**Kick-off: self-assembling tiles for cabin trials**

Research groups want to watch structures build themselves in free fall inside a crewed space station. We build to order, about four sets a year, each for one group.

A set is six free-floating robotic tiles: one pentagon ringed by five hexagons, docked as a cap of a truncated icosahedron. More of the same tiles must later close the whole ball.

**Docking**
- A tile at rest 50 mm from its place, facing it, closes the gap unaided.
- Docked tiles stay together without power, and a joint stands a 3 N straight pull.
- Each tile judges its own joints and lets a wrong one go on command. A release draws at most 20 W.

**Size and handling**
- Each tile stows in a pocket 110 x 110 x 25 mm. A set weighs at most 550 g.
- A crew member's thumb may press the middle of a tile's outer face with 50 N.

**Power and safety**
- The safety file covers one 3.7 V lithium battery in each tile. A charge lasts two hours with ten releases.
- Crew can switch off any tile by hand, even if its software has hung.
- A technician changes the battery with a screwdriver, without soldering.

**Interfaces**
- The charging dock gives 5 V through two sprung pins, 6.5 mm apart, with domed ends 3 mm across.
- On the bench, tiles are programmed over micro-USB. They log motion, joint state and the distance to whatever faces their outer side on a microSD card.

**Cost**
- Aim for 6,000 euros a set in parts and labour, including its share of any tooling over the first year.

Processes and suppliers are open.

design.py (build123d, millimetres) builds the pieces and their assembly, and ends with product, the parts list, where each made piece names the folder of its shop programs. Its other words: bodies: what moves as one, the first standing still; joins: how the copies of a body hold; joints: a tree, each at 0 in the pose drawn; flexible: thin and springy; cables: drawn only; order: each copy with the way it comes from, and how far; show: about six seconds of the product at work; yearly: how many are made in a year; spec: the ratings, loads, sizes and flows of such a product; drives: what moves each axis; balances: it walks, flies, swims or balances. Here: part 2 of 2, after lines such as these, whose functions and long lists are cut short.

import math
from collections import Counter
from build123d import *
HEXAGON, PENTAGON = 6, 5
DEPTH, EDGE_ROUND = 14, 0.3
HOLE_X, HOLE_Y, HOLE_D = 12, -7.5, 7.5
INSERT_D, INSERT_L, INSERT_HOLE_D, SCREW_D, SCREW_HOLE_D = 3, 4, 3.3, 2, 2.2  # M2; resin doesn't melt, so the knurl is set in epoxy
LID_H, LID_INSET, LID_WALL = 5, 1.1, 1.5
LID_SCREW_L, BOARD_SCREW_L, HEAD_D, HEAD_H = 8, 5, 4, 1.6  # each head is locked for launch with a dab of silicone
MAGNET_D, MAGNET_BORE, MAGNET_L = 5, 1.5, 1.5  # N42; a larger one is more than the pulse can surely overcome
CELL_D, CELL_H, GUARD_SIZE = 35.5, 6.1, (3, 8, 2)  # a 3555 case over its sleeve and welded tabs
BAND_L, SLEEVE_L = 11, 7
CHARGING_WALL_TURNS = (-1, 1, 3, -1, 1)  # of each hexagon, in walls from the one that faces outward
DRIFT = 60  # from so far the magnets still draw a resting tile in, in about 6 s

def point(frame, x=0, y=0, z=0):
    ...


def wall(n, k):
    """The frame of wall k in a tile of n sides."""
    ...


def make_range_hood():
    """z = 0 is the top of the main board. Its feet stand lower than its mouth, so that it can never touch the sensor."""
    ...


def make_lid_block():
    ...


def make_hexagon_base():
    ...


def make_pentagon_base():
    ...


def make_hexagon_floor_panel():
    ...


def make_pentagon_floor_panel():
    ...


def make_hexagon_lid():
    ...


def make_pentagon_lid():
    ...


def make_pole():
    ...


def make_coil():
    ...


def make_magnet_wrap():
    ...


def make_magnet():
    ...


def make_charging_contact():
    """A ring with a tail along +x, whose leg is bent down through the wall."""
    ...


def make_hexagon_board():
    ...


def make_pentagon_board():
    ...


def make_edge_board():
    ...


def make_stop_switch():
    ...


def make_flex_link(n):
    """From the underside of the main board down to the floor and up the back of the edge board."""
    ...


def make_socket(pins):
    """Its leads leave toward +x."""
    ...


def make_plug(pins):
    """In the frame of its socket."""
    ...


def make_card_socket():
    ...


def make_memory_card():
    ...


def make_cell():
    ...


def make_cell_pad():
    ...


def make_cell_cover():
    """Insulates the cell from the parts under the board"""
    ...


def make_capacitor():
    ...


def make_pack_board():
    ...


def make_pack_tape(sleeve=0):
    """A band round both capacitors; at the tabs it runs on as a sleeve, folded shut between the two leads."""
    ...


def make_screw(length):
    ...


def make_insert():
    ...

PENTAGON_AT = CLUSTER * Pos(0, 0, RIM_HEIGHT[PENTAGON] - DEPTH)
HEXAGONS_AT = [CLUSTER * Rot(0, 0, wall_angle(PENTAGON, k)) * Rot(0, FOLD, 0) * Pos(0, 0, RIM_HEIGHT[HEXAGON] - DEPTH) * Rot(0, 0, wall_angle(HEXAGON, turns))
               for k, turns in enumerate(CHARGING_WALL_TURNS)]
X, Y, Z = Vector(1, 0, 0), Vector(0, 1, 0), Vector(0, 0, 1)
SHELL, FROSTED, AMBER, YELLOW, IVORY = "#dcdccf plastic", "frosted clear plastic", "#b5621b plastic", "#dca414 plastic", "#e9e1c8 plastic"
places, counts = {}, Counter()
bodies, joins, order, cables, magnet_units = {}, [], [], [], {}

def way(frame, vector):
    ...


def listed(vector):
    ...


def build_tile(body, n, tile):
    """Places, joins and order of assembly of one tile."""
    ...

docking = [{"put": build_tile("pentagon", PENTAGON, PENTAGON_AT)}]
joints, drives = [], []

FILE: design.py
for k, (tile, turns) in enumerate(zip(HEXAGONS_AT, CHARGING_WALL_TURNS)):
    body, face = f"hexagon {k + 1}", PENTAGON_AT * wall(PENTAGON, k)
    docking.append({"put": build_tile(body, HEXAGON, tile), "from": listed(way(face, Z)), "travel": DRIFT})
    joints.append({"name": f"dock {k + 1}", "type": "slide", "on": "pentagon", "moves": body, "at": listed(point(face, 0, HOLE_Y)), "axis": listed(way(face, Z)), "range": [0, DRIFT], "loose": True})
    # The drive is the coils' push: 520 ampere-turns in one tile give 0.1 N, outward only, and it leaves at 105 mm/s.
    # The poles let go at 420; a pack down at 7.6 V still gives 450 in warm coils. The tiles agree by radio, peer to peer, which one fires, for two reversed poles would cling again.
    # The brake is the permanent field, and acts only when docked: 1.5 N, and 11 N mm about the rim (1.2 and 9 at the widest gap), where a turn a second asks 6.
    # It works in free fall, where the push meets only the tile's inertia; it can't lift a tile on earth.
    # "by" names one of the pentagon's two coils at this wall and one of the hexagon's two poles
    drives.append({"joint": f"dock {k + 1}", "by": [magnet_units["pentagon", k][1], magnet_units[body, (3 - turns) % HEXAGON][0]], "rated": 0.1, "peak": 0.1, "speed": 105, "brake": True})

if __name__ == "__main__":
    def copies(piece, shape):
        return [place * shape for place in places[piece]]

    assembly = Compound(children=[
        *copies("Pentagon base", make_pentagon_base()),  # Pentagon base
        *copies("Hexagon base", make_hexagon_base()),  # Hexagon base
        *copies("Pentagon floor panel", make_pentagon_floor_panel()),  # Pentagon floor panel
        *copies("Hexagon floor panel", make_hexagon_floor_panel()),  # Hexagon floor panel
        *copies("Pentagon lid", make_pentagon_lid()),  # Pentagon lid
        *copies("Hexagon lid", make_hexagon_lid()),  # Hexagon lid
        *copies("Lid screw", make_screw(LID_SCREW_L)),  # Lid screw
        *copies("Insert", make_insert()),  # Insert
        *copies("Lid block", make_lid_block()),  # Lid block
        *copies("Range hood", make_range_hood()),  # Range hood
        *copies("Pole", make_pole()),  # Pole
        *copies("Coil", make_coil()),  # Coil
        *copies("Magnet", make_magnet()),  # Magnet
        *copies("Magnet wrap", make_magnet_wrap()),  # Magnet wrap
        *copies("Charging contact", make_charging_contact()),  # Charging contact
        *copies("Pentagon board", make_pentagon_board()),  # Pentagon board
        *copies("Hexagon board", make_hexagon_board()),  # Hexagon board
        *copies("Board screw", make_screw(BOARD_SCREW_L)),  # Board screw
        *copies("Edge board", make_edge_board()),  # Edge board
        *copies("Stop switch", make_stop_switch()),  # Stop switch
        *copies("Pentagon flex link", make_flex_link(PENTAGON)),  # Pentagon flex link
        *copies("Hexagon flex link", make_flex_link(HEXAGON)),  # Hexagon flex link
        *copies("Socket 2-way", make_socket(2)),  # Socket 2-way
        *copies("Plug 2-way", make_plug(2)),  # Plug 2-way
        *copies("Socket 3-way", make_socket(3)),  # Socket 3-way
        *copies("Plug 3-way", make_plug(3)),  # Plug 3-way
        *copies("Socket 4-way", make_socket(4)),  # Socket 4-way
        *copies("Plug 4-way", make_plug(4)),  # Plug 4-way
        *copies("Card socket", make_card_socket()),  # Card socket
        *copies("Memory card", make_memory_card()),  # Memory card
        *copies("Cell pad", make_cell_pad()),  # Cell pad
        *copies("Cell", make_cell()),  # Cell
        *copies("Cell cover", make_cell_cover()),  # Cell cover
        *copies("Capacitor", make_capacitor()),  # Capacitor
        *copies("Pack board", make_pack_board()),  # Pack board
        *copies("Tab tape", make_pack_tape(SLEEVE_L)),  # Tab tape
        *copies("Foot tape", make_pack_tape()),  # Foot tape
    ])

product = {
    "name": "Self-assembling tiles, cluster of six",
    "yearly": 4,  # laboratory sets; an estimate
    "balances": True,  # it floats in orbit, and neither stands nor steers
    "pieces": {
        "Pentagon base": {"folder": "pentagon_base", "material": "resin", "finish": SHELL},
        "Hexagon base": {"folder": "hexagon_base", "material": "resin", "finish": SHELL},
        "Pentagon floor panel": {"folder": "pentagon_floor_panel", "material": "PA12", "finish": SHELL},
        "Hexagon floor panel": {"folder": "hexagon_floor_panel", "material": "PA12", "finish": SHELL},
        "Pentagon lid": {"folder": "pentagon_lid", "material": "resin", "finish": FROSTED},
        "Hexagon lid": {"folder": "hexagon_lid", "material": "resin", "finish": FROSTED},
        "Lid screw": {"bought": f"ISO7045 M2x{LID_SCREW_L}", "material": "PC", "finish": "white plastic"},
        "Insert": {"bought": f"INSERT M2x{INSERT_L}"},
        "Lid block": {"folder": "lid_block", "material": "aluminium 6061-T6", "finish": "aluminium"},
        "Range hood": {"folder": "range_hood", "material": "resin", "finish": "black plastic"},
        "Pole": {"folder": "pole", "material": "mild steel S235", "finish": "blackened steel"},
        "Coil": {"folder": "coil", "material": "copper", "finish": "copper"},
        "Magnet": {"bought": f"ring magnet {MAGNET_D} x {MAGNET_BORE} x {MAGNET_L}, N42, magnetised along, north face marked", "material": "neodymium magnet", "finish": "nickel", "grams": 0.2},
        "Magnet wrap": {"bought": "polyimide tape 2 mm wide", "material": "polyimide", "finish": YELLOW, "grams": 0.01},
        "Charging contact": {"folder": "charging_contact", "material": "copper", "finish": "copper"},
        "Pentagon board": {"folder": "pentagon_board", "material": "FR4", "finish": "#1f7a55 plastic"},
        "Hexagon board": {"folder": "hexagon_board", "material": "FR4", "finish": "#1f7a55 plastic"},
        "Board screw": {"bought": f"ISO7045 M2x{BOARD_SCREW_L}", "material": "stainless steel 316"},
        "Edge board": {"folder": "edge_board", "material": "FR4", "finish": "#14523a plastic"},
        "Stop switch": {"bought": "tactile switch C&K KMR2, 4.2 x 2.8 x 1.9, 2 N", "material": "PA6", "finish": "black plastic", "grams": 0.03},
        "Pentagon flex link": {"bought": "polyimide flex jumper, 5 ways at 1 mm, contacts on opposite faces, 16 mm long", "material": "polyimide", "finish": AMBER, "grams": 0.03, "flexible": True},
        "Hexagon flex link": {"bought": "polyimide flex jumper, 5 ways at 1 mm, contacts on opposite faces, 21 mm long", "material": "polyimide", "finish": AMBER, "grams": 0.04, "flexible": True},
        "Socket 2-way": {"bought": "Molex Pico-EZmate socket 78171-0002, 2.5 A", "material": "PA6", "finish": IVORY, "grams": 0.03},
        "Plug 2-way": {"bought": "Molex Pico-EZmate plug 78172-0002, 2.5 A", "material": "PA6", "finish": "white plastic", "grams": 0.03},
        "Socket 3-way": {"bought": "Molex Pico-EZmate socket 78171-0003, 2.5 A", "material": "PA6", "finish": IVORY, "grams": 0.04},
        "Plug 3-way": {"bought": "Molex Pico-EZmate plug 78172-0003, 2.5 A", "material": "PA6", "finish": "white plastic", "grams": 0.04},
        "Socket 4-way": {"bought": "Molex Pico-EZmate socket 78171-0004, 2 A", "material": "PA6", "finish": IVORY, "grams": 0.05},
        "Plug 4-way": {"bought": "Molex Pico-EZmate plug 78172-0004, 2 A", "material": "PA6", "finish": "white plastic", "grams": 0.05},
        "Card socket": {"bought": "microSD socket Hirose DM3D-SF", "material": "stainless steel 304", "finish": "stainless steel", "grams": 0.35},
        "Memory card": {"bought": "microSD card 16 GB", "material": "PC", "finish": "#c8283c plastic", "grams": 0.25},
        "Cell pad": {"folder": "cell_pad", "material": "foam", "finish": "dark grey rubber"},
        "Cell": {"bought": "lithium-ion coin cell RJD3555, 3.7 V 500 mAh, sleeved, with protection board and thermistor", "material": "stainless steel 304", "finish": "#39465c plastic", "grams": 14.3},
        "Cell cover": {"bought": f"polyimide tape disc {CELL_D} mm", "material": "polyimide", "finish": YELLOW, "grams": 0.1},
        "Capacitor": {"bought": "supercapacitor CAP-XX GS230, 1.2 F 5 V, one of a matched pair", "material": "aluminium", "finish": "#d5d9e0 paint", "grams": 3.5},
        "Pack board": {"folder": "pack_board", "material": "FR4", "finish": "#c9a441 plastic"},
        "Tab tape": {"bought": "polyimide tape 20 mm wide", "material": "polyimide", "finish": YELLOW, "grams": 0.19},
        "Foot tape": {"bought": "polyimide tape 11 mm wide", "material": "polyimide", "finish": YELLOW, "grams": 0.12},
    },
    "bodies": bodies,
    "joins": joins,
    "joints": joints,
    "drives": drives,
    # Rails of one tile
    #   VBAT   cell, 3.0 to 4.2 V, 0.4 A at most, through its protection board and a 0.75 A fuse; red, black and thermistor leads to the 3-way socket,
    #          which is on top of the board, is plugged last and isolates the cell
    #   +3V3   regulator on VBAT, 0.15 A, enabled by the stop latch: controller, radio, inertial unit, range sensor, card and edge boards
    #   VMAG   boost converter behind a load switch, 8.3 V, into 0.6 F, by two black leads; a 3 A fuse on the pack board guards them. A minute fills the pack
    #          It holds 21 J, so the pulse starts at 2.2 A and 18 W and falls to a quarter of that current in 3 s.
    #          On the pack board, a 4k7 resistor across each of its four cells draws 0.44 mA, some two hundred times what their leakages differ by.
    #   VCHG   5 V, 0.2 A, from the charging contacts (red and black leads to the 4-way socket) or the USB socket, each through a diode. A TVS array guards the USB data lines
    # Coils: the two of a wall in series, 3.5 ohm (3.75 with pack, fuse and switch), on one 2.5 A plug, with a low-side MOSFET and a flyback diode.
    #   Coil and pack sockets all carry VMAG on the same pin, so a swapped plug reverses nothing. The walls fire in turn. A pulse warms the coils by 17 K. The magnets hold without current.
    # Edge sensors and lamps: supply, clock and data through the wall's flex link, on a multiplexer channel of their own.
    # Stop: a button in every slot, pressed with a pen, works one latch through the link's fifth way. Off, it cuts +3V3 whatever the firmware does,
    #   so that gate resistors shut coils and converter, and it empties the pack through 330 ohm in ten minutes. The cell then gives 20 uA.
    #   A switch under the lid's key works the same latch by a finger, for a tile that is docked on every wall.
    "cables": cables,
    "order": order + docking,
    "show": [
        {"move": {joint["name"]: gap for joint in tiles}, "seconds": 1.5} for tiles in (joints[1:2], joints) for gap in (DRIFT / 2, 0)
    ],
    "spec": {
        "grams": 400,
        "volts": 3.7,
        "watts": 20,
        "loads": [{"on": f"{shape} lid-1", "newtons": 50, "way": listed(way(tile, -Z)), "at": listed(point(tile, 0, 0, DEPTH + LID_H))}  # a thumb
                  for shape, tile in (("Pentagon", PENTAGON_AT), ("Hexagon", HEXAGONS_AT[0]))],
    },
}
